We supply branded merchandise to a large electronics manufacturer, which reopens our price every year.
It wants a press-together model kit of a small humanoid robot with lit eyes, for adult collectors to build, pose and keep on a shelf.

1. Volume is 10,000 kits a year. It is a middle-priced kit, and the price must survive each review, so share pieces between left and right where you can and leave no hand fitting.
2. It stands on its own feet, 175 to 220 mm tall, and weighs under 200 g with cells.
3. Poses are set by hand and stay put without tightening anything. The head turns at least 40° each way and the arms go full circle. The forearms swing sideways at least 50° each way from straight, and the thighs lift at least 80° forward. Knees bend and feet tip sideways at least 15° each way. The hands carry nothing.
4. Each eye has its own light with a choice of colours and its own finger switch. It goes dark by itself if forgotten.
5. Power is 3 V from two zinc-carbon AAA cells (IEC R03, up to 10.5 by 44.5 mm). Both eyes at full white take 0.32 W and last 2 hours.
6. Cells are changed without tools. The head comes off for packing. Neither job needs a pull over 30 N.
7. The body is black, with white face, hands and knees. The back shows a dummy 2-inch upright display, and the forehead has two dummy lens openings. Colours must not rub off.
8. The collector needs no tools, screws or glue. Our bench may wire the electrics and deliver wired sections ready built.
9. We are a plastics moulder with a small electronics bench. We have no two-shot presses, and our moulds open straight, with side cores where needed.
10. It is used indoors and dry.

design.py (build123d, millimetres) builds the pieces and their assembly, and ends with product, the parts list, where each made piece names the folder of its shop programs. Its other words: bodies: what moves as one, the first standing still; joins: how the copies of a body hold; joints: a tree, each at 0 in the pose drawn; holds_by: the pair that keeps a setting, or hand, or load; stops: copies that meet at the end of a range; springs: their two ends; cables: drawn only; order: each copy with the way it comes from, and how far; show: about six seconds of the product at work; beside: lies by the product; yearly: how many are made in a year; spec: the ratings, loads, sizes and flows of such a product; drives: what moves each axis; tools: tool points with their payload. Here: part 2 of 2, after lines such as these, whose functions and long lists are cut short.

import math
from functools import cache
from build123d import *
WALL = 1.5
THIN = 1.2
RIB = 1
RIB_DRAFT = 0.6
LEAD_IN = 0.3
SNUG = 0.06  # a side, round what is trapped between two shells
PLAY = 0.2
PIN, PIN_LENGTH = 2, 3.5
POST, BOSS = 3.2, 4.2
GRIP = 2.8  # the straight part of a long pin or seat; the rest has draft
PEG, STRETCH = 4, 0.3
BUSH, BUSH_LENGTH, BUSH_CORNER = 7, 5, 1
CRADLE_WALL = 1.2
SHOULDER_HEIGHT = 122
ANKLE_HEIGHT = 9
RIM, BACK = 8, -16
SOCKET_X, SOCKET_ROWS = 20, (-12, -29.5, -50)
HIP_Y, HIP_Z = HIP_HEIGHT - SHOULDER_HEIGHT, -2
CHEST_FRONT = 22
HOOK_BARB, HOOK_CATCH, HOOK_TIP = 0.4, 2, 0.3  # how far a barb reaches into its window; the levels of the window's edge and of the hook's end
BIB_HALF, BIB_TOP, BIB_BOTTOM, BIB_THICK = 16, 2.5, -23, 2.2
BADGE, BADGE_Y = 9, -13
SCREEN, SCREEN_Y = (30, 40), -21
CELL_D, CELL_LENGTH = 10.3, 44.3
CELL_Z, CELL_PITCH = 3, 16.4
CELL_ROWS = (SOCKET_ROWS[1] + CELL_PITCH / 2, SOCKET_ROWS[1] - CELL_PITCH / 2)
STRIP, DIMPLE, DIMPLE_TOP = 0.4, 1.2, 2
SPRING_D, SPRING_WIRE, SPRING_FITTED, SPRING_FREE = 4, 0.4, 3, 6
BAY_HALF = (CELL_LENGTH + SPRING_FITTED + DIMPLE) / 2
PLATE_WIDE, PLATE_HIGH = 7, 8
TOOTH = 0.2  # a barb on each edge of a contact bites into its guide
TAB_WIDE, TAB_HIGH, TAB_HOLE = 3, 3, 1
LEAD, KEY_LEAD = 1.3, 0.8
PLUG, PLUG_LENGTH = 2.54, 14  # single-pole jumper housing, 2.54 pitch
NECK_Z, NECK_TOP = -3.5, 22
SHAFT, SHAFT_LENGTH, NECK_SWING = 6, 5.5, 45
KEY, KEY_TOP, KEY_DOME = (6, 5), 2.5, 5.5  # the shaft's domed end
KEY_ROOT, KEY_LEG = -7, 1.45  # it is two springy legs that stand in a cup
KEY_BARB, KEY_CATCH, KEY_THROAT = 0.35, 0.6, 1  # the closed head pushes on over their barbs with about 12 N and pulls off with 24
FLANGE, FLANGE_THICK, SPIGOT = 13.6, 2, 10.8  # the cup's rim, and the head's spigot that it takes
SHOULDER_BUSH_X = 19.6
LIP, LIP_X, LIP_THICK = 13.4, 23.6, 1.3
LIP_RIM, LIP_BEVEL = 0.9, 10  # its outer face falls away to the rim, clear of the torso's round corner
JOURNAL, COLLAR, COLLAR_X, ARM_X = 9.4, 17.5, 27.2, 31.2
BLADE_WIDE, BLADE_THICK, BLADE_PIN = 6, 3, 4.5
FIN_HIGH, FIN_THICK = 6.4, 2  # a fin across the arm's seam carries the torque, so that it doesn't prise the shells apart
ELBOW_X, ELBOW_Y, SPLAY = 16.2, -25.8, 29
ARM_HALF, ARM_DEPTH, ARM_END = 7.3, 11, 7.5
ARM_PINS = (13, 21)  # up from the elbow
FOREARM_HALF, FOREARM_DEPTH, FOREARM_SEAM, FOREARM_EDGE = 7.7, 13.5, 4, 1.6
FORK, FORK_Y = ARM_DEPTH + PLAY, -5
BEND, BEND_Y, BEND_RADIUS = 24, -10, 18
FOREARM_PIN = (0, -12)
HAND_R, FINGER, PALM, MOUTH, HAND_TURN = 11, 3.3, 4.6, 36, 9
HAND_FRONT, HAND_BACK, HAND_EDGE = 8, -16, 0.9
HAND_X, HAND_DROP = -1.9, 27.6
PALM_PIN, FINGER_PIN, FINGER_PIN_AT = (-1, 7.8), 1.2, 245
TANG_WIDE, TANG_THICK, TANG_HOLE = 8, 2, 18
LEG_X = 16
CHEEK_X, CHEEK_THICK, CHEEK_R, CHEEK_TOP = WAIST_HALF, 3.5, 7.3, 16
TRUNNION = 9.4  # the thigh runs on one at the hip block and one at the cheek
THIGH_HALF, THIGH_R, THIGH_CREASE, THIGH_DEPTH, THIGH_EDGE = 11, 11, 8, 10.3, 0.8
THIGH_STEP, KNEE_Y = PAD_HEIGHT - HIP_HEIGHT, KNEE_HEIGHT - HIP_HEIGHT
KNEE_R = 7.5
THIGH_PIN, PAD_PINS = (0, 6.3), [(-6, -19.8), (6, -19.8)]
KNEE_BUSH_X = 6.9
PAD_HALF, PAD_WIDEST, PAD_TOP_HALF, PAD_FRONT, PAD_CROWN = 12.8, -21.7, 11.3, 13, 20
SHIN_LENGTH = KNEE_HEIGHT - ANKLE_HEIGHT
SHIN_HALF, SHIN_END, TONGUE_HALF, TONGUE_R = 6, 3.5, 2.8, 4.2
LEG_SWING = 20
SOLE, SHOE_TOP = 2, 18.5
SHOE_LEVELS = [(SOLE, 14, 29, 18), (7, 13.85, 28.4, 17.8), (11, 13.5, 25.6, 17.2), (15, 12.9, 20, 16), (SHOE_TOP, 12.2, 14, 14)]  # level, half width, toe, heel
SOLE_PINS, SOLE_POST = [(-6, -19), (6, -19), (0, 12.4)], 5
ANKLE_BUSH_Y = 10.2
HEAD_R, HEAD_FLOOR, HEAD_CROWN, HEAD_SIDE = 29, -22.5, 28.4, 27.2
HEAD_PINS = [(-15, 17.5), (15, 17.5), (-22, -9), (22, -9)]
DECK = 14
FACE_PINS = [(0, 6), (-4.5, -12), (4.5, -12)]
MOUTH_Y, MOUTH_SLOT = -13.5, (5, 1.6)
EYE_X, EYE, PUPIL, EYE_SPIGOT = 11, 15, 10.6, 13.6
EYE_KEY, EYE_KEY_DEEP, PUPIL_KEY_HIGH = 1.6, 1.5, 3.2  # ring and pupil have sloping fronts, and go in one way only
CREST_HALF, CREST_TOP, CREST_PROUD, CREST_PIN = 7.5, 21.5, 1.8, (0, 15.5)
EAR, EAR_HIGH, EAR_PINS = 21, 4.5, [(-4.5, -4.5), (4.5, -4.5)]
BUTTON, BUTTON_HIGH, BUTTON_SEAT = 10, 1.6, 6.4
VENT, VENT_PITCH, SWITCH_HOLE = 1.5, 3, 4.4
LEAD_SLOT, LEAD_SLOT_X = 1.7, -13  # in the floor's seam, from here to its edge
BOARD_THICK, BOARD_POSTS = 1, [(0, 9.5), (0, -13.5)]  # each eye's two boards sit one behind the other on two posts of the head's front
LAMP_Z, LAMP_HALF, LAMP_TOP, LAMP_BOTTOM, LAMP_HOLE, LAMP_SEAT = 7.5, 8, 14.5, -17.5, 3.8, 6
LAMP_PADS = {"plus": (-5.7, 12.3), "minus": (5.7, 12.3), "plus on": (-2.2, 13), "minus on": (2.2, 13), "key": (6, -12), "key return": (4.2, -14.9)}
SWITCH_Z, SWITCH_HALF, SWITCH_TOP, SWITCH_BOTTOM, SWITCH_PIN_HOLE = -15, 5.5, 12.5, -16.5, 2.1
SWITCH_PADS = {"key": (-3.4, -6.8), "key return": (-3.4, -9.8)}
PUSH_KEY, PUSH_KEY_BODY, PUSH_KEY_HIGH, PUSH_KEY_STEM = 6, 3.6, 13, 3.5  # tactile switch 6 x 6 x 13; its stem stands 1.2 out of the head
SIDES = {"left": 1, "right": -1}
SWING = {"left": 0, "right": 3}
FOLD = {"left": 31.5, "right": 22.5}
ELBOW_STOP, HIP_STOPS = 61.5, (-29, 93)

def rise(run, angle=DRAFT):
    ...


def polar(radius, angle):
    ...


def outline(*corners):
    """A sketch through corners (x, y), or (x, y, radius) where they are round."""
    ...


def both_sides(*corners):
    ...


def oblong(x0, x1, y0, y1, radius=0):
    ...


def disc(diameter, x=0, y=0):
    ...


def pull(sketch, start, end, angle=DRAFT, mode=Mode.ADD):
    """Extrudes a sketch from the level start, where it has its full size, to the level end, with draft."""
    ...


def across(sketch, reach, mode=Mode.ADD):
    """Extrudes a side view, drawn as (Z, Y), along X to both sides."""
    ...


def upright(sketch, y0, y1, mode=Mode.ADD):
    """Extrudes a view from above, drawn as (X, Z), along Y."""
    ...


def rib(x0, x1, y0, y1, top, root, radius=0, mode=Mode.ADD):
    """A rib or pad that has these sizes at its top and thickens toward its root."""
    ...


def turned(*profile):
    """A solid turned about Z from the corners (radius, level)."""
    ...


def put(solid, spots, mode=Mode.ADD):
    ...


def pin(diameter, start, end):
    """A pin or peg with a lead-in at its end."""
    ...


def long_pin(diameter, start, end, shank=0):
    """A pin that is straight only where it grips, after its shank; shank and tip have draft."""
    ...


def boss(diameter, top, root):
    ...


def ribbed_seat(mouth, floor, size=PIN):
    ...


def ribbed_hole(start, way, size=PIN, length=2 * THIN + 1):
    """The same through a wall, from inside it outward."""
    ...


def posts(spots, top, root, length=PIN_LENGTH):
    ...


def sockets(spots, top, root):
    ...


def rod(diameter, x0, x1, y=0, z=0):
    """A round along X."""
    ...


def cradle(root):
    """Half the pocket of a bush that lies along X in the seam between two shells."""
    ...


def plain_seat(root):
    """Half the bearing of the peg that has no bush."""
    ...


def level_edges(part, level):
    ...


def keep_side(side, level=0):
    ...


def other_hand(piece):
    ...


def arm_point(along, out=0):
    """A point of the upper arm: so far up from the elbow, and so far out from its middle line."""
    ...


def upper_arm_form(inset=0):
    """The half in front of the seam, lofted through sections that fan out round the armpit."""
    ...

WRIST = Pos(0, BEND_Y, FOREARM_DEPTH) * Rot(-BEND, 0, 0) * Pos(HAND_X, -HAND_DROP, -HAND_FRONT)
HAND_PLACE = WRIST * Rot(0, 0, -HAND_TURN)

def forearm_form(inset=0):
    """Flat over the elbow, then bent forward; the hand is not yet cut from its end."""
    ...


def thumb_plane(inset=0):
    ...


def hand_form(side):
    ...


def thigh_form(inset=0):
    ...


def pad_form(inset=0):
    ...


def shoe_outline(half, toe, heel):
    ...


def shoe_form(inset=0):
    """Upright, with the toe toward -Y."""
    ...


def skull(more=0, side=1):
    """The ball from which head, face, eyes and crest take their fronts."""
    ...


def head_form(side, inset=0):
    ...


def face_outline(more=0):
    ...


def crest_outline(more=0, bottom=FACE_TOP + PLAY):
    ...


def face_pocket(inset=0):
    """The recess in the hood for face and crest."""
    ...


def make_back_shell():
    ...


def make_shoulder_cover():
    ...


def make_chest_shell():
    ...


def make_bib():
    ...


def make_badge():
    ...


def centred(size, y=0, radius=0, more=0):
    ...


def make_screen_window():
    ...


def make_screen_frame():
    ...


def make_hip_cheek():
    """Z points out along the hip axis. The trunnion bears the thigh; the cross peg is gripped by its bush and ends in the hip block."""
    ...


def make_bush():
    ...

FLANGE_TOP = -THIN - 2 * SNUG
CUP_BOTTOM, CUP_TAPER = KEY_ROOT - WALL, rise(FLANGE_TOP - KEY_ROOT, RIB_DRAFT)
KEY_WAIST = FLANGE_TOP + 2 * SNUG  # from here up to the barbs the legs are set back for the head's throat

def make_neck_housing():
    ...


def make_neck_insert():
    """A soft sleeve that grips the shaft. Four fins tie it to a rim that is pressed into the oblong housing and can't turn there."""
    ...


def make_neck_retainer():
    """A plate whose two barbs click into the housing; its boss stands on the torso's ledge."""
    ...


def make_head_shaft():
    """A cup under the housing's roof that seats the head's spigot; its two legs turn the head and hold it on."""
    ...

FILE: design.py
# Arms


def make_shoulder_peg():
    """Along X: the peg for the bush, the lip behind the torso's wall, the blade that the arm hangs on, and the fin that drives it."""
    eye, tip = ARM_X + BLADE_PIN, SHOULDER_BUSH_X - BUSH_LENGTH / 2 - LEAD_IN
    with BuildPart() as part:
        for way in (-1, 1):
            pull(oblong(LIP_X, LIP_X + LIP_THICK, -LIP, LIP), 0, way * (LIP / 2 + 1), RIB_DRAFT)
        r, rim = LIP / 2, LIP_X + LIP_RIM
        add(Rot(0, 90, 0) * turned((0, LIP_X - 1), (r, LIP_X - 1), (r, rim), (0, rim + rise(r, LIP_BEVEL))), mode=Mode.INTERSECT)
        add(Rot(0, 90, 0) * pin(PEG, LIP_X + LIP_THICK / 2, tip))
        blade = BLADE_WIDE / 2
        extrude(outline((LIP_X + LIP_THICK / 2, -blade), (eye + blade, -blade, blade - 0.5), (eye + blade, blade, blade - 0.5), (LIP_X + LIP_THICK / 2, blade)), amount=BLADE_THICK / 2, both=True)
        extrude(oblong(LIP_X + LIP_THICK / 2, ARM_X + WALL + LEAD_IN, -FIN_THICK / 2, FIN_THICK / 2), amount=FIN_HIGH / 2, both=True)
        with Locations((eye, 0)):
            Hole(PIN / 2 + SNUG)
    return part.part


COLLAR_HUB, COLLAR_RIM = LIP_X + LIP_THICK + SNUG - COLLAR_X, ARM_X - COLLAR_X - SNUG


def collar_form():
    return turned((0, COLLAR_HUB), (JOURNAL / 2 - 0.05, COLLAR_HUB), (JOURNAL / 2, 0), (COLLAR / 2 - 0.1, 0, 0.5), (COLLAR / 2, COLLAR_RIM), (0, COLLAR_RIM))


def make_shoulder_collar():
    """Z points out along the shoulder axis, from the face that lies against the torso."""
    with BuildPart() as part:
        add(collar_form())
        pull(disc(COLLAR - 2 * THIN), COLLAR_RIM, THIN, mode=Mode.SUBTRACT)
        for size in ((BLADE_THICK, BLADE_WIDE), (FIN_HIGH, FIN_THICK)):
            pull(centred(size, more=0.07), THIN, COLLAR_HUB, RIB_DRAFT, Mode.SUBTRACT)
    return part.part


BLADE_ROOM = BLADE_THICK / 2 + LEAD_IN  # the blade's flats stay clear of both shells


def upper_arm_half(fittings):
    """One wall of the upper arm with its fittings and the slots for the blade and its fin."""
    add(upper_arm_form())
    add(upper_arm_form(WALL), mode=Mode.SUBTRACT)
    add(fittings & upper_arm_form(WALL / 2))
    extrude(oblong(-1, WALL + 0.5, -BLADE_WIDE / 2 - SNUG, BLADE_WIDE / 2 + SNUG), amount=BLADE_ROOM, both=True, mode=Mode.SUBTRACT)
    extrude(oblong(-1, WALL + 0.5, -FIN_THICK / 2 - SNUG, FIN_THICK / 2 + SNUG), amount=FIN_HIGH / 2 + SNUG, both=True, mode=Mode.SUBTRACT)


def make_upper_arm_pin_half():
    mid, blade, pocket = [arm_point(along) for along in ARM_PINS], [(BLADE_PIN, 0)], ARM_DEPTH - WALL - BUSH_LENGTH
    with BuildPart() as fittings:
        put(boss(POST, 0, ARM_DEPTH), mid)
        put(boss(POST, BLADE_ROOM, ARM_DEPTH), blade)
        elbow = Pos(ELBOW_X, ELBOW_Y) * Rot(0, 0, SPLAY)
        pull(elbow * oblong(-10, 10, -10, BUSH / 2 + THIN), ARM_DEPTH, pocket, RIB_DRAFT)
        pull(elbow * centred((BUSH, BUSH), 0, BUSH_CORNER, 0.06), pocket, ARM_DEPTH, RIB_DRAFT, Mode.SUBTRACT)
    with BuildPart() as part:
        upper_arm_half(fittings.part)
        put(pin(PIN, 0, -PIN_LENGTH), mid)
        put(pin(PIN, BLADE_ROOM, -BLADE_ROOM - PIN_LENGTH), blade)
        put(boss(PEG + PLAY, ARM_DEPTH + 1, pocket), [(ELBOW_X, ELBOW_Y)], Mode.SUBTRACT)
    return part.part


def make_upper_arm_socket_half():
    reach = 2 * SNUG - (ARM_DEPTH - WALL - BUSH_LENGTH)
    with BuildPart() as fittings:
        sockets([arm_point(along) for along in ARM_PINS], 0, ARM_DEPTH)
        sockets([(BLADE_PIN, 0)], BLADE_ROOM, ARM_DEPTH)
    with BuildPart() as part:
        upper_arm_half(fittings.part)
        put(boss(PEG + 2 * THIN + PLAY, reach, ARM_DEPTH - WALL / 2), [(ELBOW_X, ELBOW_Y)])  # bears one peg and backs the other's bush
        put(boss(PEG + PLAY, ARM_DEPTH, reach - 1), [(ELBOW_X, ELBOW_Y)], Mode.SUBTRACT)
        mirror(about=Plane.XY, mode=Mode.REPLACE)
    return part.part


TANG_PIN = (WRIST * Pos(-HAND_X, TANG_HOLE, -TANG_THICK / 2)).position


@cache
def forearm_shell():
    """Both halves before they are parted: forked for the upper arm, and cut to the hand."""
    with BuildPart() as part:
        add(forearm_form())
        add(forearm_form(WALL), mode=Mode.SUBTRACT)
        for way in (-1, 1):
            pull(oblong(-12, 12, FORK_Y, 12), FOREARM_SEAM, way * FORK, RIB_DRAFT, Mode.SUBTRACT)
        add(wrist_cut(), mode=Mode.SUBTRACT)
    return part.part


@cache
def wrist_cut():
    r = HAND_R + SNUG
    with BuildPart() as part:
        extrude(HAND_PLACE * outline((-3 * r, r), (-3 * r, -3 * r), (r, -3 * r), (r, r, r)), amount=3 * r, both=True)
    return part.part


def forearm_half(side, hand):
    """The front has the sockets, the back the pins; one pin runs through the hand's tang."""
    tang = Plane(WRIST).offset(SNUG if side > 0 else -TANG_THICK - SNUG)
    with BuildPart() as fittings:
        put(boss(BOSS if side > 0 else POST, TANG_PIN.Z - side * 3, side * 22), [(TANG_PIN.X, TANG_PIN.Y)])
        split(bisect_by=tang, keep=Keep.TOP if side > 0 else Keep.BOTTOM)
        if side > 0:
            put(ribbed_seat(TANG_PIN.Z, 22), [(TANG_PIN.X, TANG_PIN.Y)], Mode.SUBTRACT)
            sockets([FOREARM_PIN], FOREARM_SEAM, 22)
        else:
            put(boss(POST, FOREARM_SEAM, -FOREARM_DEPTH), [FOREARM_PIN])
        add(forearm_form(WALL / 2), mode=Mode.INTERSECT)
    with BuildPart() as part:
        add(forearm_shell())
        keep_side(side, FOREARM_SEAM)
        add(fittings.part)
        add(long_pin(PEG, side * (FORK + 0.5), side * (ARM_DEPTH - WALL - BUSH_LENGTH + 0.1), WALL + 1))
        if side < 0:
            put(pin(PIN, FOREARM_SEAM, FOREARM_SEAM + PIN_LENGTH), [FOREARM_PIN])
            put(pin(PIN, TANG_PIN.Z - 2, TANG_PIN.Z + PIN_LENGTH + 1), [(TANG_PIN.X, TANG_PIN.Y)])
    return part.part if hand > 0 else other_hand(part.part)


def make_left_forearm_front():
    return forearm_half(1, 1)


def make_left_forearm_back():
    return forearm_half(-1, 1)


def make_right_forearm_front():
    return forearm_half(1, -1)


def make_right_forearm_back():
    return forearm_half(-1, -1)


def hand_half(side, hand):
    """A slice of the C with a hollow palm. The back half is the deeper, and has the sockets and the tang."""
    floor, edge = (HAND_FRONT if side > 0 else HAND_BACK) - side * WALL, HAND_R - WALL
    finger = [polar(HAND_R - FINGER / 2, FINGER_PIN_AT)]
    with BuildPart() as palm:
        pull(outline((-edge, PALM + WALL, 0.8), (6, PALM + WALL, 0.5), (6, 7.4, 0.5), (2, edge, 2), (-edge, edge, 1)), 0, floor)
        put(boss(BOSS if side < 0 else BOSS - 2 * PLAY, 0, floor), [PALM_PIN], Mode.SUBTRACT)
        if side < 0:
            split(bisect_by=thumb_plane(THIN), keep=Keep.TOP)
    with BuildPart() as part:
        add(hand_form(side))
        add(palm.part, mode=Mode.SUBTRACT)
        if side > 0:
            put(pin(PIN, 0, -PIN_LENGTH), [PALM_PIN])
            put(pin(FINGER_PIN, 0, -2), finger)
        else:
            put(ribbed_seat(0, floor), [PALM_PIN], Mode.SUBTRACT)
            with BuildSketch():  # the finger's pin is too slender to be pressed, and only locates
                with Locations(*finger):
                    RegularPolygon(FINGER_PIN / 2 + SNUG, 8, major_radius=False)
            extrude(amount=2 + LEAD_IN, dir=(0, 0, -1), mode=Mode.SUBTRACT)
            half, slant = TANG_WIDE / 2, PIN / math.cos(math.radians(BEND)) + rise(TANG_THICK, BEND)
            with BuildSketch(Rot(0, 0, HAND_TURN) * Pos(-HAND_X, 0)):  # the forearm's pin crosses the tang at a slant
                add(outline((-half, HAND_R - 0.9), (half - 2, HAND_R - 3.4 + 1.2), (half, HAND_R - 3.4), (half, TANG_HOLE + 3.5, 2), (-half, TANG_HOLE + 3.5, 2)))
                with Locations((0, TANG_HOLE)):
                    SlotOverall(slant + 2 * SNUG, PIN + 2 * SNUG, rotation=90, mode=Mode.SUBTRACT)
            extrude(amount=TANG_THICK, dir=(0, 0, -1))
    return part.part if hand > 0 else other_hand(part.part)


def make_left_hand_front():
    return hand_half(1, 1)


def make_left_hand_back():
    return hand_half(-1, 1)


def make_right_hand_front():
    return hand_half(1, -1)


def make_right_hand_back():
    return hand_half(-1, -1)


# Legs


def thigh_half(side):
    """The front has the sockets, the back the pins. Each has half the seats of the hip's bush and the knee's."""
    root, gap = side * THIGH_R, TONGUE_HALF + PLAY
    with BuildPart() as fittings:
        put(cradle(root), [(0, 0), (KNEE_BUSH_X, KNEE_Y)])
        put(plain_seat(root), [(-gap - 0.1 - CRADLE_WALL / 2, KNEE_Y)])
        put(boss(BOSS if side > 0 else POST, 0, root), [THIGH_PIN, *PAD_PINS])
        if side > 0:
            put(ribbed_seat(0, root), [THIGH_PIN], Mode.SUBTRACT)
        add(thigh_form(WALL / 2), mode=Mode.INTERSECT)
    with BuildPart() as part:
        add(thigh_form())
        add(thigh_form(WALL), mode=Mode.SUBTRACT)
        keep_side(side)
        add(fittings.part)
        for way in (-1, 1):
            add(rod(TRUNNION + PLAY + SNUG, way * (THIGH_HALF - 2 * WALL), way * (THIGH_HALF + 1)), mode=Mode.SUBTRACT)
        near, far = Vector(*polar(TONGUE_R, LEG_SWING)), Vector(*polar(2 * KNEE_R, LEG_SWING - 90))
        across(Pos(0, KNEE_Y) * both_sides(tuple(near + far)[:2], tuple(near)[:2]), gap, Mode.SUBTRACT)  # the slot's ends stop the shin
        if side > 0:
            for mouth in (0, KNEE_R):
                put(ribbed_seat(mouth, KNEE_R / 2), PAD_PINS, Mode.SUBTRACT)
        else:
            put(pin(PIN, 0, PIN_LENGTH), [THIGH_PIN, *PAD_PINS])
    return part.part


def make_thigh_front():
    return thigh_half(1)


def make_thigh_back():
    return thigh_half(-1)


def make_knee_pad():
    with BuildPart() as part:
        add(pad_form())
        add(pad_form(WALL), mode=Mode.SUBTRACT)
        posts(PAD_PINS, KNEE_R, PAD_FRONT - 1)
    return part.part


@cache
def shin_core():
    """The hollow of the shin, which a side core forms from below."""
    sole, roof, wall = -SHIN_LENGTH - SHIN_END, -KNEE_R - LEAD_IN - WALL, SHIN_HALF - WALL
    with BuildPart() as part:
        pull(centred((2 * wall, 2 * wall), radius=0.8), sole - 1, roof)
        pull(centred((2 * (TONGUE_HALF - THIN), 2 * (TONGUE_R - WALL)), radius=0.6), roof, 1.5)
    return Rot(-90, 0, 0) * part.part


def make_shin():
    """A cross link: the knee's pegs lie along X, the ankle's along Z."""
    top = -KNEE_R - LEAD_IN
    with BuildPart() as part:
        for way in (-1, 1):
            pull(oblong(-TONGUE_HALF, TONGUE_HALF, top - 2, TONGUE_R + 1), 0, way * (TONGUE_R + 1))
        across(outline((-TONGUE_R, top - 1), (TONGUE_R, top - 1), (TONGUE_R, TONGUE_R, TONGUE_R - 0.1), (-TONGUE_R, TONGUE_R, TONGUE_R - 0.1)), TONGUE_HALF + 1, Mode.INTERSECT)
        for way in (-1, 1):
            pull(oblong(-SHIN_HALF, SHIN_HALF, -SHIN_LENGTH - SHIN_END, top, 0.9), 0, way * SHIN_HALF)
            fillet(level_edges(part, way * SHIN_HALF), 0.7)
            add(Rot(0, 90, 0) * pin(PEG, way * (TONGUE_HALF - 0.5), way * (KNEE_BUSH_X + BUSH_LENGTH / 2 - PLAY)))
            put(pin(PEG, way * SHIN_HALF, way * (ANKLE_BUSH_Y + BUSH_LENGTH / 2 - PLAY if way > 0 else ANKLE_BUSH_Y - 1)), [(0, -SHIN_LENGTH)])
        add(shin_core(), mode=Mode.SUBTRACT)
    return part.part


def ankle_seats(root):
    """The bush's cradle toward the toe and the plain seat toward the heel."""
    turn = Rot(0, 0, 90)
    put(turn * cradle(root - ANKLE_HEIGHT), [(0, -ANKLE_BUSH_Y, ANKLE_HEIGHT)])
    put(turn * plain_seat(root - ANKLE_HEIGHT), [(0, ANKLE_BUSH_Y - (BUSH_LENGTH + CRADLE_WALL) / 2, ANKLE_HEIGHT)])


def make_shoe():
    with BuildPart() as fittings:
        ankle_seats(SHOE_TOP)
        sockets(SOLE_PINS, SOLE_POST, SHOE_TOP)
        add(shoe_form(WALL / 2), mode=Mode.INTERSECT)
    with BuildPart() as part:
        add(shoe_form())
        add(shoe_form(WALL), mode=Mode.SUBTRACT)
        add(fittings.part)
        half = SHIN_HALF / math.cos(math.radians(LEG_SWING)) + rise(SHOE_TOP - ANKLE_HEIGHT, LEG_SWING)  # the opening's sides stop the shin
        rib(-half, half, -SHIN_HALF - PLAY, SHIN_HALF + PLAY, SHOE_TOP, SHOE_TOP - 2 * WALL, 0.8, Mode.SUBTRACT)
    return part.part


def make_sole():
    with BuildPart() as part:
        pull(shoe_outline(*SHOE_LEVELS[0][1:]), SOLE, 0, 3)
        fillet(level_edges(part, 0), 0.6)
        ankle_seats(SOLE)
        posts(SOLE_PINS, SOLE_POST, SOLE)
    return part.part


# Head


ON_NECK = HEAD_FLOOR - PLAY  # where the top of the neck block comes
SPIGOT_END = ON_NECK + KEY_ROOT
LEDGE = ON_NECK + KEY_CATCH + PLAY / 2  # it keeps the legs a little bent, so that their barbs draw the spigot onto the cup's floor


@cache
def key_hole():
    """The way of the shaft's legs up through the spigot, to a throat that springs them in; a side core forms it."""
    wide, throat, waist = KEY[1] / 2 + KEY_BARB + PLAY, KEY[1] / 2, ON_NECK + KEY_WAIST
    mouth = wide + rise(waist - SPIGOT_END, RIB_DRAFT)
    side = both_sides((mouth + LEAD_IN, SPIGOT_END), (mouth, SPIGOT_END + LEAD_IN), (wide, waist), (throat, LEDGE - KEY_THROAT), (throat, LEDGE))
    edge = KEY[0] / 2 + SNUG
    front = both_sides((edge + LEAD_IN, SPIGOT_END), (edge, SPIGOT_END + LEAD_IN), (edge - rise(LEDGE - SPIGOT_END, RIB_DRAFT), LEDGE))
    with BuildPart() as part:
        across(side, KEY[0])
        extrude(front, amount=KEY[1], both=True, mode=Mode.INTERSECT)
    return part.part


def seam_lug(diameter, y0, y1):
    """A round of the back shell that reaches across the seam, so that one shell takes all of a push fit."""
    with BuildPart() as part:
        for way in (-1, 1):
            pull(oblong(-diameter, diameter, y0, y1), 0, way * diameter)
        upright(disc(diameter), y0, y1, Mode.INTERSECT)
    return part.part


def neck_spigot():
    """It reaches down into the shaft's cup; the barbs spring out over its ledge."""
    with BuildPart() as part:
        add(seam_lug(SPIGOT, LEDGE - 1, HEAD_FLOOR + WALL))
        r, end = SPIGOT / 2, SPIGOT / 2 - CUP_TAPER
        add(Rot(-90, 0, 0) * turned((0, LEDGE), (r, LEDGE), (r, ON_NECK + FLANGE_TOP), (end, SPIGOT_END + LEAD_IN), (end - LEAD_IN, SPIGOT_END), (0, SPIGOT_END)))
    return part.part


def barb_room():
    """A channel over the ledge, open toward the seam for the core."""
    reach = KEY[1] / 2 + KEY_BARB + LEAD_IN
    with BuildPart() as part:
        extrude(Pos(0, 0, -reach) * oblong(-KEY[0] / 2 - PLAY, KEY[0] / 2 + PLAY, LEDGE, HEAD_FLOOR + 2 * WALL), amount=reach + SPIGOT, dir=(0, 0, 1))
    return part.part


def ear_holes(way):
    return [ribbed_hole((way * (HEAD_SIDE - 2 * THIN), y, z), (way, 0, 0)) for y, z in EAR_PINS]


def button_hole():
    return ribbed_hole((0, HEAD_CROWN - 2 * THIN, 0), (0, 1, 0))


def make_head_back():
    """It carries no electrics, and goes on last over the stems of the keys."""
    with BuildPart() as fittings:
        sockets(HEAD_PINS, 0, -HEAD_R)
        add(head_form(-1, WALL / 2), mode=Mode.INTERSECT)
    with BuildPart() as part:
        add(head_form(-1))
        add(head_form(-1, WALL), mode=Mode.SUBTRACT)
        add([fittings.part, neck_spigot(), seam_lug(BUTTON_SEAT, HEAD_CROWN - WALL, HEAD_CROWN)])
        add([key_hole(), barb_room()], mode=Mode.SUBTRACT)
        put(boss(VENT, -HEAD_R - 1, 2 * WALL + 2 - HEAD_R), GridLocations(VENT_PITCH, VENT_PITCH, 3, 5).locations, Mode.SUBTRACT)
        put(boss(SWITCH_HOLE, -HEAD_R - 1, SWITCH_Z), [(way * EYE_X, 0) for way in (-1, 1)], Mode.SUBTRACT)
        pull(oblong(-HEAD_R, LEAD_SLOT_X, HEAD_FLOOR - 1, HEAD_FLOOR + 4.5), 0, -LEAD_SLOT, mode=Mode.SUBTRACT)
        add([*ear_holes(-1), *ear_holes(1), button_hole()], mode=Mode.SUBTRACT)
    return part.part


@cache
def hood_form(inset=0):
    with BuildPart() as part:
        add(head_form(1, inset))
        add(face_pocket(inset), mode=Mode.SUBTRACT)
    return part.part


def eye_key(radius, more=0):
    """A key that reaches into the edge of a round of the eye."""
    return oblong(EYE_X - EYE_KEY / 2 - more, EYE_X + EYE_KEY / 2 + more, radius - EYE_KEY_DEEP - more, radius + LEAD_IN + more)


def make_head_front():
    """The hood. Its black deck carries face, eyes and crest in front and all four boards behind, and keeps their light in."""
    under, shoulder = DECK - WALL, SWITCH_Z + BOARD_THICK
    stands = [(way * EYE_X + x, y) for way in (-1, 1) for x, y in BOARD_POSTS]
    with BuildPart() as fittings:
        put(boss(POST, 0, HEAD_R), HEAD_PINS)
        for x, y in stands:  # the lamp boards lie on these
            rib(x - LAMP_SEAT / 2, x + LAMP_SEAT / 2, y - RIB / 2, y + RIB / 2, LAMP_Z, DECK)
        rib(-RIB / 2, RIB / 2, -8, 4, LAMP_Z - 3, DECK)  # screens one eye from the other
        add(hood_form(WALL / 2), mode=Mode.INTERSECT)
    with BuildPart() as eye_seat:
        put(ribbed_seat(DECK, under - 0.5, EYE_SPIGOT), [(EYE_X, 0)])
        extrude(Pos(0, 0, DECK) * eye_key(EYE_SPIGOT / 2), amount=WALL + 0.5, dir=(0, 0, -1), mode=Mode.SUBTRACT)
    with BuildPart() as part:
        add(hood_form())
        add(hood_form(WALL), mode=Mode.SUBTRACT)
        add(fittings.part)
        put(pin(PIN, 0, -PIN_LENGTH), HEAD_PINS)
        posts(stands, shoulder, DECK - WALL / 2, 2 * BOARD_THICK)  # a press on a key pushes its board onto their shoulders
        upright(disc(SPIGOT + 2 * PLAY), HEAD_FLOOR - 1, HEAD_FLOOR + 2 * WALL, Mode.SUBTRACT)
        upright(disc(BUTTON_SEAT + 2 * PLAY), HEAD_CROWN - 2 * WALL, HEAD_CROWN + 1, Mode.SUBTRACT)
        add([eye_seat.part, Rot(0, 0, 180) * eye_seat.part], mode=Mode.SUBTRACT)
        put(ribbed_seat(DECK, under - 0.5), [*FACE_PINS, CREST_PIN], Mode.SUBTRACT)
    return part.part


def cap_form(sketch, more):
    """A piece of the head's front: this outline on the deck, up to the ball."""
    with BuildPart() as part:
        pull(sketch, DECK, HEAD_R + 2 * CREST_PROUD)
        add(skull(more), mode=Mode.INTERSECT)
    return part.part


def cap_posts(spots, more):
    with BuildPart() as part:
        posts(spots, DECK, HEAD_R + CREST_PROUD, length=WALL + 0.5)
        add(skull(more), mode=Mode.INTERSECT)
    return part.part


def make_face_mask():
    with BuildPart() as part:
        add(cap_form(face_outline(), 0))
        add(cap_form(face_outline(-THIN), -WALL), mode=Mode.SUBTRACT)
        add(cap_posts(FACE_PINS, -WALL / 2))
        put(boss(EYE + 2 * SNUG, HEAD_R + 1, DECK + 5), [(way * EYE_X, 0) for way in (-1, 1)], Mode.SUBTRACT)
        pull(centred(MOUTH_SLOT, MOUTH_Y, 0.75), DECK + 5, HEAD_R + 1, RIB_DRAFT, Mode.SUBTRACT)
    return part.part


def make_crest():
    with BuildPart() as part:
        add(cap_form(crest_outline(), CREST_PROUD))
        fillet(part.faces().filter_by(GeomType.SPHERE)[0].edges(), 0.5)
        add(cap_form(crest_outline(-THIN), CREST_PROUD - WALL), mode=Mode.SUBTRACT)
        add(cap_posts([CREST_PIN], CREST_PROUD - WALL / 2))
        for x, size in ((-4, 3), (4, 2)):
            put(boss(size, HEAD_R + CREST_PROUD, DECK + 5), [(x, CREST_PIN[1] - 1)], Mode.SUBTRACT)
    return part.part


def make_eye_ring():
    """A clear cup; its spigot is wide enough to take the light round the pupil, and its pin carries the pupil."""
    floor = DECK + WALL
    with BuildPart() as part:
        add(cap_form(disc(EYE, EYE_X), 0.3))
        put(boss(PUPIL + LEAD_IN, floor, HEAD_R + 1), [(EYE_X, 0)], Mode.SUBTRACT)
        put(pin(EYE_SPIGOT, DECK, DECK - WALL - LEAD_IN), [(EYE_X, 0)])
        extrude(Pos(0, 0, DECK) * eye_key(EYE_SPIGOT / 2, SNUG), amount=WALL + LEAD_IN, dir=(0, 0, -1), mode=Mode.SUBTRACT)
        put(pin(PIN, floor, floor + GRIP), [(EYE_X, 0)])
        pull(eye_key(PUPIL / 2), floor, floor + PUPIL_KEY_HIGH, RIB_DRAFT)
    return part.part


def make_pupil():
    floor = DECK + WALL
    with BuildPart() as fittings:
        sockets([(EYE_X, 0)], floor, HEAD_R + 1)
        add(skull(1 - WALL / 2), mode=Mode.INTERSECT)
    with BuildPart() as part:
        add(cap_form(disc(PUPIL, EYE_X), 1))
        fillet(part.faces().sort_by(Axis.Z)[-1].edges(), 0.7)
        add(cap_form(disc(PUPIL - 2 * THIN, EYE_X), 1 - WALL), mode=Mode.SUBTRACT)
        keep_side(1, floor)
        pull(eye_key(PUPIL / 2, SNUG), floor, floor + PUPIL_KEY_HIGH + PLAY, RIB_DRAFT, Mode.SUBTRACT)
        add(fittings.part)
    return part.part


def ear_form(inset=0):
    r, high = EAR / 2 - inset, EAR_HIGH - inset
    return turned((0, 0), (r, 0), (r - 0.3, high - 0.6, 2.5 - inset), (EAR / 2 - 4, high), (EAR / 2 - 4.6, high - 0.5), (0, high - 0.2))


def make_ear():
    with BuildPart() as part:
        add(ear_form())
        add(ear_form(WALL), mode=Mode.SUBTRACT)
        posts([(-z, y) for y, z in EAR_PINS], 0, EAR_HIGH - 1.2, length=2 * THIN)
    return part.part


def make_head_button():
    with BuildPart() as part:
        add(turned((0, 0), (BUTTON / 2, 0), (BUTTON / 2 - 0.1, BUTTON_HIGH - 0.3, 0.7), (0, BUTTON_HIGH)))
        add(pin(PIN, 0, -2 * THIN))
    return part.part


# Electrics


def board(sketch, hole):
    with BuildPart() as part:
        extrude(sketch, amount=BOARD_THICK, dir=(0, 0, 1))
        with Locations(*BOARD_POSTS):
            Hole(hole / 2)
    return part.part


LAMP_CORNERS = [(LAMP_HALF - 4, LAMP_BOTTOM), (LAMP_HALF, LAMP_BOTTOM + 4), (LAMP_HALF, LAMP_TOP)]
SWITCH_CORNERS = [(SWITCH_HALF - 3, SWITCH_BOTTOM), (SWITCH_HALF, SWITCH_BOTTOM + 3), (SWITCH_HALF, SWITCH_TOP)]


def make_lamp_board():
    return board(both_sides(*LAMP_CORNERS), LAMP_HOLE)


def make_switch_board():
    return board(both_sides(*SWITCH_CORNERS), SWITCH_PIN_HOLE)


def make_push_key():
    """At rest; its stem moves 0.25 and is drawn in one with the body"""
    with BuildPart() as part:
        extrude(centred((PUSH_KEY, PUSH_KEY)), amount=PUSH_KEY_BODY)
        r = PUSH_KEY_STEM / 2
        add(turned((0, PUSH_KEY_BODY), (r, PUSH_KEY_BODY), (r - 0.25, PUSH_KEY_HIGH, LEAD_IN), (0, PUSH_KEY_HIGH)))
    return part.part


def contact_corners(length=PLATE_WIDE, tab=True):
    """A contact in the flat: X along the torso's wall, Y out of its slot."""
    x, y, t = length / 2, PLATE_HIGH / 2, TAB_WIDE / 2
    lug = [(t, y, 0.3), (t, y + TAB_HIGH, 1), (-t, y + TAB_HIGH, 1), (-t, y, 0.3)] if tab else []
    barb = [(x, -1.5), (x + TOOTH, 0), (x, 0.5)]
    return [(-x, -y, 0.8), (x, -y, 0.8), *barb, (x, y, 0.8), *lug, (-x, y, 0.8), *[(-u, v) for u, v in reversed(barb)]]


def contact(corners, dimple=None, tab=True):
    with BuildPart() as part:
        extrude(outline(*corners), amount=STRIP)
        if dimple:
            with Locations((*dimple, STRIP)):
                Cone(DIMPLE_TOP / 2 + DIMPLE, DIMPLE_TOP / 2, DIMPLE, align=(Align.CENTER, Align.CENTER, Align.MIN))
            with Locations(dimple):
                Cone(DIMPLE_TOP / 2 + DIMPLE, DIMPLE_TOP / 2, DIMPLE, align=(Align.CENTER, Align.CENTER, Align.MIN), mode=Mode.SUBTRACT)
        if tab:
            with Locations(TAB_SPOT):
                Hole(TAB_HOLE / 2)
    return part.part


TAB_SPOT = (0, (PLATE_HIGH + TAB_HIGH) / 2)
LINK_DIMPLE = (-CELL_PITCH / 2, 0)


def make_plus_contact():
    return contact(contact_corners(), (0, 0))


def make_minus_contact():
    return contact(contact_corners())


def make_link_strip():
    return contact(contact_corners(CELL_PITCH + PLATE_WIDE, False), LINK_DIMPLE, False)


def make_contact_spring():
    with BuildPart() as part:
        with BuildSketch():
            Circle(SPRING_D / 2)
            Circle(SPRING_D / 2 - SPRING_WIRE, mode=Mode.SUBTRACT)
        extrude(amount=SPRING_FITTED)
    return part.part


def make_cell():
    r, shoulder = CELL_D / 2, CELL_LENGTH - 1.2
    return turned((0, 0), (r - 0.4, 0), (r, 0.5), (r, shoulder - 0.5), (r - 0.4, shoulder), (1.85, shoulder), (1.85, CELL_LENGTH), (0, CELL_LENGTH))


def plug(with_pin):
    """The lead enters at Z = 0; the contact is a 0.64 square pin or takes one."""
    with BuildPart() as part:
        extrude(centred((PLUG, PLUG)), amount=PLUG_LENGTH)
        extrude(centred((LEAD + 0.4, LEAD + 0.4)), amount=2, mode=Mode.SUBTRACT)
        extrude(Pos(0, -PLUG / 2, PLUG_LENGTH - 2) * centred((1.5, 1)), amount=-2.5, mode=Mode.SUBTRACT)  # the window of the contact's latch
        extrude(Pos(0, 0, PLUG_LENGTH) * centred((0.64, 0.64)), amount=6 if with_pin else -6.5, mode=Mode.ADD if with_pin else Mode.SUBTRACT)
    return part.part


def make_cable_tie():
    """Drawn tight round the head's two leads, behind their slot."""
    room = (2 * LEAD + 2 * PLAY, LEAD + PLAY)
    with BuildPart() as part:
        extrude(centred(room, radius=1.7, more=1), amount=1.25, both=True)
        extrude(centred((4.5, 3.5), room[1] / 2 + 2.25, 0.5), amount=2, both=True)
        extrude(centred(room, radius=0.7), amount=2, both=True, mode=Mode.SUBTRACT)
    return part.part


def make_socket_plug():
    return plug(False)


def make_pin_plug():
    return plug(True)


# Where everything stands

TORSO = Pos(0, 0, SHOULDER_HEIGHT) * Rot(90, 0, 0)
NECK = TORSO * Pos(0, NECK_TOP, NECK_Z) * Rot(-90, 0, 0)
ALONG_X = Rot(0, 90, 0)
SHOULDER = {side: TORSO * Rot(-SWING[side], 0, 0) * Rot(0, 90 - 90 * way, 0) for side, way in SIDES.items()}
UPPER_ARM = {side: SHOULDER[side] * Pos(ARM_X, 0, 0) for side in SIDES}
ELBOW = {side: TORSO * Rot(-SWING[side], 0, 0) * Pos(way * (ARM_X + ELBOW_X), ELBOW_Y, 0) * Rot(0, 0, way * (SPLAY - FOLD[side])) for side, way in SIDES.items()}
HAND = {side: ELBOW[side] * Pos(0, BEND_Y, FOREARM_DEPTH) * Rot(-BEND, 0, 0) * Pos(way * HAND_X, -HAND_DROP, -HAND_FRONT) * Rot(0, 0, -way * HAND_TURN) for side, way in SIDES.items()}
HIP = {side: TORSO * Pos(way * LEG_X, HIP_Y, HIP_Z) for side, way in SIDES.items()}
KNEE = {side: HIP[side] * Pos(0, KNEE_Y, 0) for side in SIDES}
FOOT = {side: Pos(way * LEG_X, -HIP_Z, 0) for side, way in SIDES.items()}
CELL_BAY = {(way, row): TORSO * Pos(way * BAY_HALF, row, CELL_Z) * Rot(0, -90 * way, 0) for way in (-1, 1) for row in (*CELL_ROWS, SOCKET_ROWS[1])}  # Z points into the bay
UPPER, LOWER = CELL_ROWS
CONTACT = {(way, row): place * Rot(0, 0, 90 * -way) * Pos(0, 0, -STRIP) for (way, row), place in CELL_BAY.items()}

# The head and the chest are off, and wait on the floor beside the body
HEAD = Pos(100, -10, -SPIGOT_END) * Rot(90, 0, 0)
CHEST = Pos(-85, 5, -HOOK_TIP)
EYES = [HEAD, HEAD * Rot(0, 0, 180)]
LAMPS = [HEAD * Pos(way * EYE_X, 0, LAMP_Z - BOARD_THICK) for way in (-1, 1)]
SWITCHES = [HEAD * Pos(way * EYE_X, 0, SWITCH_Z + BOARD_THICK) * Rot(0, 180, 0) for way in (-1, 1)]
BLACK_PLUG = Location(Plane((3.5, -7.6, 143), z_dir=(0.83, 0.3, 0.44), x_dir=(0.3, -0.83, 0)))
RED_PLUG = Location(Plane((-9, -19, 27.5), z_dir=(0.2, -1, 0), x_dir=(0, 0, 1)))
HEAD_PLUGS = [Pos(x, 45, PLUG / 2) * Rot(-90, 0, 0) for x in (62, 68)]
TIE = HEAD * Location(Plane((-17, -15, -LEAD_SLOT / 2), x_dir=(0.96, -0.28, 0), z_dir=(0.28, 0.96, 0))) * Rot(0, 0, 180)  # Z points along the leads, into the head


def point(place, *spot):
    return [round(value, 3) for value in (place * Pos(*spot)).position]


def way_of(place, *direction):
    return [round(value, 4) for value in (place * Pos(*direction)).position - place.position]


if __name__ == "__main__":
    bush, peg, collar, cheek = make_bush(), make_shoulder_peg(), make_shoulder_collar(), make_hip_cheek()

    pin_half, socket_half = make_upper_arm_pin_half(), make_upper_arm_socket_half()
    thigh_front, thigh_back, pad, shin, shoe, sole = make_thigh_front(), make_thigh_back(), make_knee_pad(), make_shin(), make_shoe(), make_sole()
    cell, spring, socket_plug, pin_plug = make_cell(), make_contact_spring(), make_socket_plug(), make_pin_plug()
    ring, pupil, ear, lamp_board, switch_board, key = make_eye_ring(), make_pupil(), make_ear(), make_lamp_board(), make_switch_board(), make_push_key()
    assembly = Compound(children=[
        TORSO * make_back_shell(),  # Back shell-1
        TORSO * make_shoulder_cover(),  # Shoulder cover-1
        TORSO * Pos(0, SCREEN_Y, BACK) * make_screen_window(),  # Screen window-1
        TORSO * Pos(0, 0, BACK) * make_screen_frame(),  # Screen frame-1
        *[TORSO * Pos(way * CHEEK_X, HIP_Y, HIP_Z) * Rot(0, 90 * way, 0) * cheek for way in SIDES.values()],  # Hip cheek
        NECK * make_neck_housing(),  # Neck housing-1
        NECK * make_neck_insert(),  # Neck insert-1
        NECK * make_neck_retainer(),  # Neck retainer-1
        NECK * make_head_shaft(),  # Head shaft-1
        *[TORSO * Pos(way * SHOULDER_BUSH_X, 0, 0) * ALONG_X * bush for way in SIDES.values()],  # Bush
        *[UPPER_ARM[side] * Pos(ELBOW_X, ELBOW_Y, ARM_DEPTH - WALL - BUSH_LENGTH / 2) * Rot(0, 0, SPLAY) * bush for side in SIDES],  # Bush
        *[HIP[side] * ALONG_X * bush for side in SIDES],  # Bush
        *[KNEE[side] * Pos(KNEE_BUSH_X, 0, 0) * ALONG_X * bush for side in SIDES],  # Bush
        *[KNEE[side] * Pos(0, -SHIN_LENGTH, ANKLE_BUSH_Y) * bush for side in SIDES],  # Bush
        *[SHOULDER[side] * peg for side in SIDES],  # Shoulder peg
        *[SHOULDER[side] * Pos(COLLAR_X, 0, 0) * ALONG_X * collar for side in SIDES],  # Shoulder collar
        *[UPPER_ARM[side] * pin_half for side in SIDES],  # Upper arm pin half
        *[UPPER_ARM[side] * socket_half for side in SIDES],  # Upper arm socket half
        ELBOW["left"] * make_left_forearm_front(),  # Left forearm front-1
        ELBOW["left"] * make_left_forearm_back(),  # Left forearm back-1
        ELBOW["right"] * make_right_forearm_front(),  # Right forearm front-1
        ELBOW["right"] * make_right_forearm_back(),  # Right forearm back-1
        HAND["left"] * make_left_hand_front(),  # Left hand front-1
        HAND["left"] * make_left_hand_back(),  # Left hand back-1
        HAND["right"] * make_right_hand_front(),  # Right hand front-1
        HAND["right"] * make_right_hand_back(),  # Right hand back-1
        *[HIP[side] * thigh_front for side in SIDES],  # Thigh front
        *[HIP[side] * thigh_back for side in SIDES],  # Thigh back
        *[HIP[side] * pad for side in SIDES],  # Knee pad
        *[KNEE[side] * shin for side in SIDES],  # Shin
        *[FOOT[side] * shoe for side in SIDES],  # Shoe
        *[FOOT[side] * sole for side in SIDES],  # Sole
        CONTACT[-1, UPPER] * make_minus_contact(),  # Minus contact-1
        CONTACT[-1, LOWER] * make_plus_contact(),  # Plus contact-1
        CONTACT[1, SOCKET_ROWS[1]] * make_link_strip(),  # Link strip-1
        *[CELL_BAY[end] * spring for end in ((-1, UPPER), (1, LOWER))],  # Contact spring
        *[CELL_BAY[end] * Pos(0, 0, SPRING_FITTED) * cell for end in ((-1, UPPER), (1, LOWER))],  # Cell
        *[place * socket_plug for place in (BLACK_PLUG, RED_PLUG)],  # Socket plug
        CHEST * make_chest_shell(),  # Chest shell-1
        CHEST * Pos(0, 0, CHEST_FRONT) * make_bib(),  # Bib-1
        CHEST * Pos(0, BADGE_Y, CHEST_FRONT + BIB_THICK) * make_badge(),  # Badge-1
        HEAD * make_head_back(),  # Head back-1
        HEAD * make_head_front(),  # Head front-1
        HEAD * make_face_mask(),  # Face mask-1
        HEAD * make_crest(),  # Crest-1
        HEAD * Pos(0, HEAD_CROWN, 0) * Rot(-90, 0, 0) * make_head_button(),  # Head button-1
        *[place * ring for place in EYES],  # Eye ring
        *[place * pupil for place in EYES],  # Pupil
        *[HEAD * Rot(0, 0, turn) * Pos(HEAD_SIDE, 0, 0) * ALONG_X * ear for turn in (0, 180)],  # Ear
        *[place * lamp_board for place in LAMPS],  # Lamp board
        *[place * switch_board for place in SWITCHES],  # Switch board
        *[place * Pos(0, 0, BOARD_THICK) * key for place in SWITCHES],  # Push key
        TIE * make_cable_tie(),  # Cable tie-1
        *[place * pin_plug for place in HEAD_PLUGS],  # Pin plug
    ])

BLACK, WHITE, SILVER, GREY = "#1a1a1c plastic", "#f3ebe6 plastic", "#b9bcc0 plastic", "#55585c plastic"
MOULDED = {
    ("ABS", BLACK): ["Back shell", "Shoulder cover", "Screen frame", "Hip cheek", "Neck housing", "Neck retainer", "Head shaft", "Shoulder peg", "Shoulder collar",
                     "Upper arm pin half", "Upper arm socket half", "Left forearm front", "Left forearm back", "Right forearm front", "Right forearm back",
                     "Thigh front", "Thigh back", "Shin", "Shoe", "Sole", "Chest shell", "Head back", "Head front", "Head button", "Pupil"],
    ("ABS", WHITE): ["Left hand front", "Left hand back", "Right hand front", "Right hand back", "Knee pad", "Bib", "Face mask", "Crest"],
    ("ABS", SILVER): ["Badge", "Ear"],
    ("PS", "clear"): ["Screen window", "Eye ring"],
    ("TPU", GREY): ["Bush", "Neck insert"],
}
UP, DOWN, FORWARD, BACKWARD = [0, 0, 1], [0, 0, -1], [0, -1, 0], [0, 1, 0]


def made(name, material, finish):
    return {"folder": name.lower().replace(" ", "_"), "material": material, "finish": finish}


def step(copies, way, travel):
    return {"put": copies.split(", "), "from": way, "travel": travel}


def opposite(way):
    return [-value for value in way]


def limbs(side):
    """Bodies, joins, joints, stops and steps of the arm and the leg on one side."""
    way, n, hand = SIDES[side], list(SIDES).index(side) + 1, side.capitalize()
    shoulder_bush, elbow_bush, hip_bush, knee_bush, ankle_bush = (f"Bush-{n + 2 * k}" for k in range(5))
    peg, collar, pin_half, socket_half, cheek, front, back, pad, shin, shoe, sole = (f"{name}-{n}" for name in (
        "Shoulder peg", "Shoulder collar", "Upper arm pin half", "Upper arm socket half", "Hip cheek", "Thigh front", "Thigh back", "Knee pad", "Shin", "Shoe", "Sole"))
    forearm_front, forearm_back, hand_front, hand_back = (f"{hand} {name}-1" for name in ("forearm front", "forearm back", "hand front", "hand back"))
    out, arm_out, arm_front, hand_way = [way, 0, 0], way_of(SHOULDER[side], 0, 0, 1), way_of(ELBOW[side], 0, 0, 1), way_of(HAND[side], 0, 0, 1)
    bodies = {
        f"{side} upper arm": [peg, collar, pin_half, socket_half, elbow_bush],
        f"{side} forearm": [forearm_front, forearm_back, hand_front, hand_back],
        f"{side} thigh": [front, back, pad, hip_bush, knee_bush] + ["Socket plug-2"] * (side == "right"),  # the red lead's plug only hangs before the knee
        f"{side} shin": [shin],
        f"{side} foot": [shoe, sole, ankle_bush],
    }
    joins = [[*pair, "press"] for pair in ((pin_half, socket_half), (forearm_front, forearm_back), (hand_front, hand_back), (front, back), (pad, front), (shoe, sole), (cheek, "Back shell-1"))]

    def hinge(name, on, moves, place, axis, grip, **more):
        return {"name": f"{side} {name}", "type": "hinge", "on": on, "moves": f"{side} {moves}", "at": point(place, 0, 0, 0), "axis": axis, "holds_by": grip, **more}

    joints = [
        hinge("shoulder", "torso", "upper arm", UPPER_ARM[side], [-1, 0, 0], [shoulder_bush, peg]),
        hinge("elbow", f"{side} upper arm", "forearm", ELBOW[side], way_of(ELBOW[side], 0, 0, way), [elbow_bush, forearm_front if way > 0 else forearm_back],
              range=[FOLD[side] - ELBOW_STOP, FOLD[side] + ELBOW_STOP], after={f"{side} shoulder": 90}),
        hinge("hip", "torso", "thigh", HIP[side], [-1, 0, 0], [hip_bush, cheek], range=list(HIP_STOPS), lifted=True),  # with the chest on, the knee pad meets that first, at 91
        hinge("knee", f"{side} thigh", "shin", KNEE[side], [-1, 0, 0], [knee_bush, shin], range=[-LEG_SWING, LEG_SWING], lifted=True),
        hinge("ankle", f"{side} shin", "foot", FOOT[side] * Pos(0, 0, ANKLE_HEIGHT), [0, -way, 0], [ankle_bush, shin], range=[-LEG_SWING, LEG_SWING], lifted=True),
    ]
    fork_end = socket_half if way > 0 else pin_half
    meeting = [((forearm_back, fork_end),) * 2, ((back, "Back shell-1"), (front, "Back shell-1")), ((shin, back), (shin, front)), ((shoe, shin),) * 2]
    stops = [{"joint": joint["name"], "at": end, "between": list(pair)} for joint, pairs in zip(joints[1:], meeting) for end, pair in zip(joint["range"], pairs)]
    arm = [
        {"group": f"{side} hand", "steps": [{"put": [hand_back]}, step(hand_front, hand_way, 15)]},
        {"group": f"{side} shoulder peg", "steps": [{"put": [peg]}, step(collar, out, 20), step(shoulder_bush, opposite(out), 10)]},
        {"group": f"{side} upper arm", "steps": [{"put": [pin_half]}, step(elbow_bush, opposite(arm_out), 15), step(f"@{side} shoulder peg", opposite(arm_out), 20), step(socket_half, opposite(arm_out), 20)]},
        {"group": f"{side} arm", "steps": [{"put": [forearm_front]}, step(f"@{side} hand", opposite(hand_way), 35), step(f"@{side} upper arm", opposite(arm_front), 25), step(forearm_back, opposite(arm_front), 30)]},
        step(f"@{side} arm", FORWARD, 40),
    ]
    leg = [
        {"group": f"{side} ankle", "steps": [{"put": [shin]}, step(ankle_bush, FORWARD, 10)]},
        {"group": f"{side} foot", "steps": [{"put": [shoe]}, step(f"@{side} ankle", DOWN, 40), step(sole, DOWN, 15), step(knee_bush, [1, 0, 0], 10)]},
        {"group": f"{side} leg", "steps": [{"put": [back]}, step(hip_bush, FORWARD, 15), step(f"@{side} foot", FORWARD, 40), step(front, FORWARD, 35), step(pad, FORWARD, 15), step(cheek, out, 35)]},
        step(f"@{side} leg", out, 12),
    ]
    return bodies, joins, joints, stops, arm, leg


BODIES, JOINS, JOINTS, STOPS, ARM_STEPS, LEG_STEPS = zip(*(limbs(side) for side in SIDES))
HEAD_COPIES = ["Head back-1", "Head front-1", "Face mask-1", "Crest-1", "Head button-1", *(f"{name}-{n}" for name in ("Eye ring", "Pupil", "Ear", "Lamp board", "Switch board", "Push key", "Pin plug") for n in (1, 2))]
CHEST_COPIES = ["Chest shell-1", "Bib-1", "Badge-1"]


def lead(colour, *through, d=LEAD):
    return {"d": d, "finish": f"{colour} plastic", "through": [list(spot) if isinstance(spot[0], str) else ["torso", *spot] for spot in through]}


def lamp_pad(n, name, way):
    """A lead's end in its pad; it runs toward the face (1) or away from it (-1)."""
    return [point(LAMPS[n], *LAMP_PADS[name], 0), way_of(HEAD, 0, 0, way)]


def head_leads(n, name, colour):
    """One pole's lead from its plug through the slot in the head's floor to the first lamp board, and from behind its fuse on to the second."""
    x, y = LAMP_PADS[name]
    inward, across_tie = way_of(TIE, 0, 0, 1), (0.5 - n) * (LEAD + PLAY)
    outside = [[point(HEAD_PLUGS[n], 0, 0, 0), FORWARD], [point(HEAD_PLUGS[n], 0, 0, -40), FORWARD]]
    slot = [[point(TIE, across_tie, 0, z), inward] for z in (-7.5, 2)]
    rising = [point(HEAD, x - EYE_X, 4, -6), way_of(HEAD, 0, 1, 0)]
    loop = [point(HEAD, x / 2, y + 3 + 3 * n, -5), way_of(HEAD, 1, 0, 0)]
    return [lead(colour, *outside, *slot, rising, lamp_pad(0, name, 1)), lead(colour, lamp_pad(0, f"{name} on", -1), loop, lamp_pad(1, name, 1), d=KEY_LEAD)]


def key_lead(n, name):
    """It joins an eye's two boards, with a bow of slack; they go onto their posts as a wired pair."""
    x, y = LAMP_PADS[name]
    bow = [point(LAMPS[n], x + 1.5, y + 1, -10), way_of(HEAD, 0, 0, -1)]
    return lead("white", lamp_pad(n, name, -1), bow, [point(SWITCHES[n], *SWITCH_PADS[name], 0), way_of(HEAD, 0, 0, -1)], d=KEY_LEAD)


def pose(seconds, **angles):
    move = {"neck": angles.pop("neck")} if "neck" in angles else {}
    move.update({f"{side} {joint}": angle for joint, pair in angles.items() for side, angle in zip(SIDES, pair)})
    return {"move": move, "seconds": seconds}


product = {
    "name": "Full-size humanoid model kit with lit eyes",
    "yearly": 10000,
    "pieces": {
        **{name: made(name, material, finish) for (material, finish), names in MOULDED.items() for name in names},
        **{name: made(name, "brass C260", "nickel") for name in ("Plus contact", "Minus contact", "Link strip")},
        "Contact spring": made("Contact spring", "spring steel", "nickel"),
        **{name: made(name, "FR4", "green") for name in ("Lamp board", "Switch board")},
        "Cell": {"bought": "CELL AAA", "finish": "#7c2618 paint", "grams": 8.5},
        "Socket plug": {"bought": "single-pole jumper socket 2.54 mm, 3 A, crimped", "finish": BLACK, "material": "PA6", "grams": 0.2},
        "Push key": {"bought": "tactile switch 6 x 6 x 13, surface mount, 1.6 N, 12 V 50 mA", "finish": BLACK, "material": "PA6", "grams": 0.35},
        "Cable tie": {"bought": "cable tie 2.5 mm", "finish": BLACK, "material": "PA6", "grams": 0.1},
        "Pin plug": {"bought": "single-pole jumper pin plug 2.54 mm, 3 A, crimped", "finish": BLACK, "material": "PA6", "grams": 0.2},
    },
    "bodies": {"torso": ["Back shell-1"], "neck": ["Head shaft-1"], **BODIES[0], **BODIES[1]},
    "joins": [  # what is pressed grips by crush ribs, the contacts by their barbs
        *JOINS[0], *JOINS[1],
        *[[copy, "Back shell-1", "press"] for copy in ("Shoulder cover-1", "Screen frame-1", "Plus contact-1", "Minus contact-1", "Link strip-1")],
        ["Neck insert-1", "Neck housing-1", "press"], ["Neck retainer-1", "Neck housing-1", "snap"],
        ["Contact spring-1", "Minus contact-1", "solder"], ["Contact spring-2", "Link strip-1", "solder"],
        ["Bib-1", "Chest shell-1", "press"], ["Badge-1", "Bib-1", "press"],
        *[[copy, "Head front-1", "press"] for copy in ("Head back-1", "Face mask-1", "Crest-1", "Eye ring-1", "Eye ring-2")],
        *[[copy, "Head back-1", "press"] for copy in ("Head button-1", "Ear-1", "Ear-2")],
        *[[f"{name}-{n}", "Head front-1", "glue"] for name in ("Lamp board", "Switch board") for n in (1, 2)],
        *[[f"Push key-{n}", f"Switch board-{n}", "solder"] for n in (1, 2)],
        *[[f"Pupil-{n}", f"Eye ring-{n}", "press"] for n in (1, 2)],
    ],
    "joints": [
        {"name": "neck", "type": "hinge", "on": "torso", "moves": "neck", "at": point(NECK, 0, 0, 0), "axis": UP, "range": [-NECK_SWING, NECK_SWING], "holds_by": ["Neck insert-1", "Head shaft-1"]},
        *JOINTS[0], *JOINTS[1],
    ],
    "stops": [*[{"joint": "neck", "at": way * NECK_SWING, "between": ["Head shaft-1", "Neck housing-1"]} for way in (-1, 1)], *STOPS[0], *STOPS[1]],
    "drives": [],  # the kit has no motors: it is posed by hand
    "tools": [{"on": f"{side.capitalize()} hand back-1", "at": point(HAND[side], 0, 0, 0), "payload_kg": 0} for side in SIDES],  # a display model carries nothing
    "springs": [{"copy": f"Contact spring-{n}", "from": ["torso", point(CELL_BAY[end], 0, 0, 0)], "to": ["torso", point(CELL_BAY[end], 0, 0, SPRING_FITTED)]} for n, end in ((1, (-1, UPPER)), (2, (1, LOWER)))],
    "beside": HEAD_COPIES + CHEST_COPIES,  # not yet on: the closed head snaps down onto the shaft and turns with it, and the chest snaps onto the back shell
    # Cell rail: 3 V from two zinc-carbon cells in series, about 105 mA with all lamps lit; leads and plugs bear their short-circuit current of about 2 A.
    # It reaches the first lamp board's fuse, and from behind that the second board; two white leads join each lamp board to its key.
    # Lamp rail of each eye: 4.2 V, 33 mA, from a step-up converter that holds it until the cells are down to 1 V each.
    # A key switches its eye on and steps its colour; held for two seconds it shuts the converter down, and the eye then draws under 5 uA.
    # The circuit is open as drawn: the body's two sockets take the head's two pins, and the joined plugs lie inside the chest.
    # The body's leads are fast only at their contacts and keep their curves by their own stiffness
    "cables": [
        lead("black", [point(CONTACT[-1, UPPER], *TAB_SPOT, STRIP)], [[-21.5, -10.5, 103.5]], [[-21.5, -11.5, 114]], [[-17.3, -11.5, 122]], [[-14, -11, 129.3]], [[-6.3, -10, 135]], [point(BLACK_PLUG, 0, 0, 0), way_of(BLACK_PLUG, 0, 0, 1)]),
        lead("red", [point(CONTACT[-1, LOWER], *TAB_SPOT, STRIP)], [[-23.4, -11.5, 79.5]], [[-23.2, -12, 73]], [[-20.5, -12, 66.5]], ["right thigh", [-18.2, -10.5, 52]], ["right thigh", [-17.9, -12.5, 40]],
             ["right thigh", [-15, -14, 32.3]], ["right thigh", point(RED_PLUG, 0, 0, 0), way_of(RED_PLUG, 0, 0, 1)]),
        *head_leads(0, "plus", "red"), *head_leads(1, "minus", "black"),
        *[key_lead(n, name) for n in (0, 1) for name in SWITCH_PADS],
    ],
    "order": [
        {"put": ["Back shell-1"]},
        step("Screen window-1", BACKWARD, 10), step("Screen frame-1", BACKWARD, 10),
        {"group": "neck", "steps": [{"put": ["Neck housing-1"]}, step("Head shaft-1", DOWN, 25), step("Neck insert-1", DOWN, 20), step("Neck retainer-1", DOWN, 10)]},
        step("@neck", FORWARD, 30),
        *LEG_STEPS[0], *LEG_STEPS[1], *ARM_STEPS[0], *ARM_STEPS[1],
        step("Shoulder cover-1", FORWARD, 20),
        {"group": "minus", "steps": [{"put": ["Minus contact-1"]}, step("Contact spring-1", [1, 0, 0], 5)]},
        {"group": "link", "steps": [{"put": ["Link strip-1"]}, step("Contact spring-2", [-1, 0, 0], 5)]},
        step("@minus", FORWARD, 15), step("@link", FORWARD, 15), step("Plus contact-1", FORWARD, 15),
        step("Cell-1, Cell-2", FORWARD, 15), step("Socket plug-1, Socket plug-2", FORWARD, 20),  # a cell goes in minus end first, against its spring
        {"group": "chest", "steps": [{"put": ["Chest shell-1"]}, step("Bib-1", UP, 10), step("Badge-1", UP, 10)]},
        step("@chest", UP, 30),
        *[{"group": f"key {n}", "steps": [{"put": [f"Switch board-{n}"]}, step(f"Push key-{n}", BACKWARD, 10)]} for n in (1, 2)],
        {"group": "head", "steps": [
            {"put": ["Head front-1"]}, step("Face mask-1", FORWARD, 20), step("Crest-1", FORWARD, 20), step("Eye ring-1, Eye ring-2", FORWARD, 20), step("Pupil-1, Pupil-2", FORWARD, 20),
            step("Lamp board-1, Lamp board-2", BACKWARD, 30), step("Cable tie-1", BACKWARD, 30), step("@key 1", BACKWARD, 10), step("@key 2", BACKWARD, 10), step("Head back-1", BACKWARD, 35),
            step("Ear-1", [1, 0, 0], 10), step("Ear-2", [-1, 0, 0], 10), step("Head button-1", UP, 10)]},
        step("@head", UP, 60), step("Pin plug-1, Pin plug-2", UP, 10),
        # Still to come: the closed head goes straight down onto the shaft, the plugs are joined, and the chest goes straight back until its hooks click
    ],
    "show": [
        pose(1, neck=40, shoulder=(160, 70), elbow=(15, 0)),
        pose(0.5, neck=15, elbow=(80, 65)),
        pose(0.5, neck=-15, elbow=(15, 0)),
        pose(0.6, neck=-40, shoulder=(40, 60), elbow=(0, 0), hip=(20, 0), knee=(-19, 0)),
        pose(0.7, shoulder=(-35, 60), hip=(75, 0), ankle=(15, 0)),
        pose(0.6, neck=0, shoulder=(0, 20), hip=(20, 0), ankle=(0, 0)),
        pose(0.5, neck=40, shoulder=(30, -10), hip=(0, 20), knee=(0, -19)),
        pose(0.6, shoulder=(60, -35), hip=(0, 55), ankle=(0, 10)),
        pose(0.5, neck=15, shoulder=(25, -15), hip=(0, 20), ankle=(0, 0)),
        pose(0.5, neck=0, shoulder=(0, 0), hip=(0, 0), knee=(0, 0)),
    ],
    # Power and running time hold for both eyes at full white; one colour lasts three times as long.
    "spec": {"grams": 110, "volts": 3, "watts": 0.32, "run_hours": 2},
}
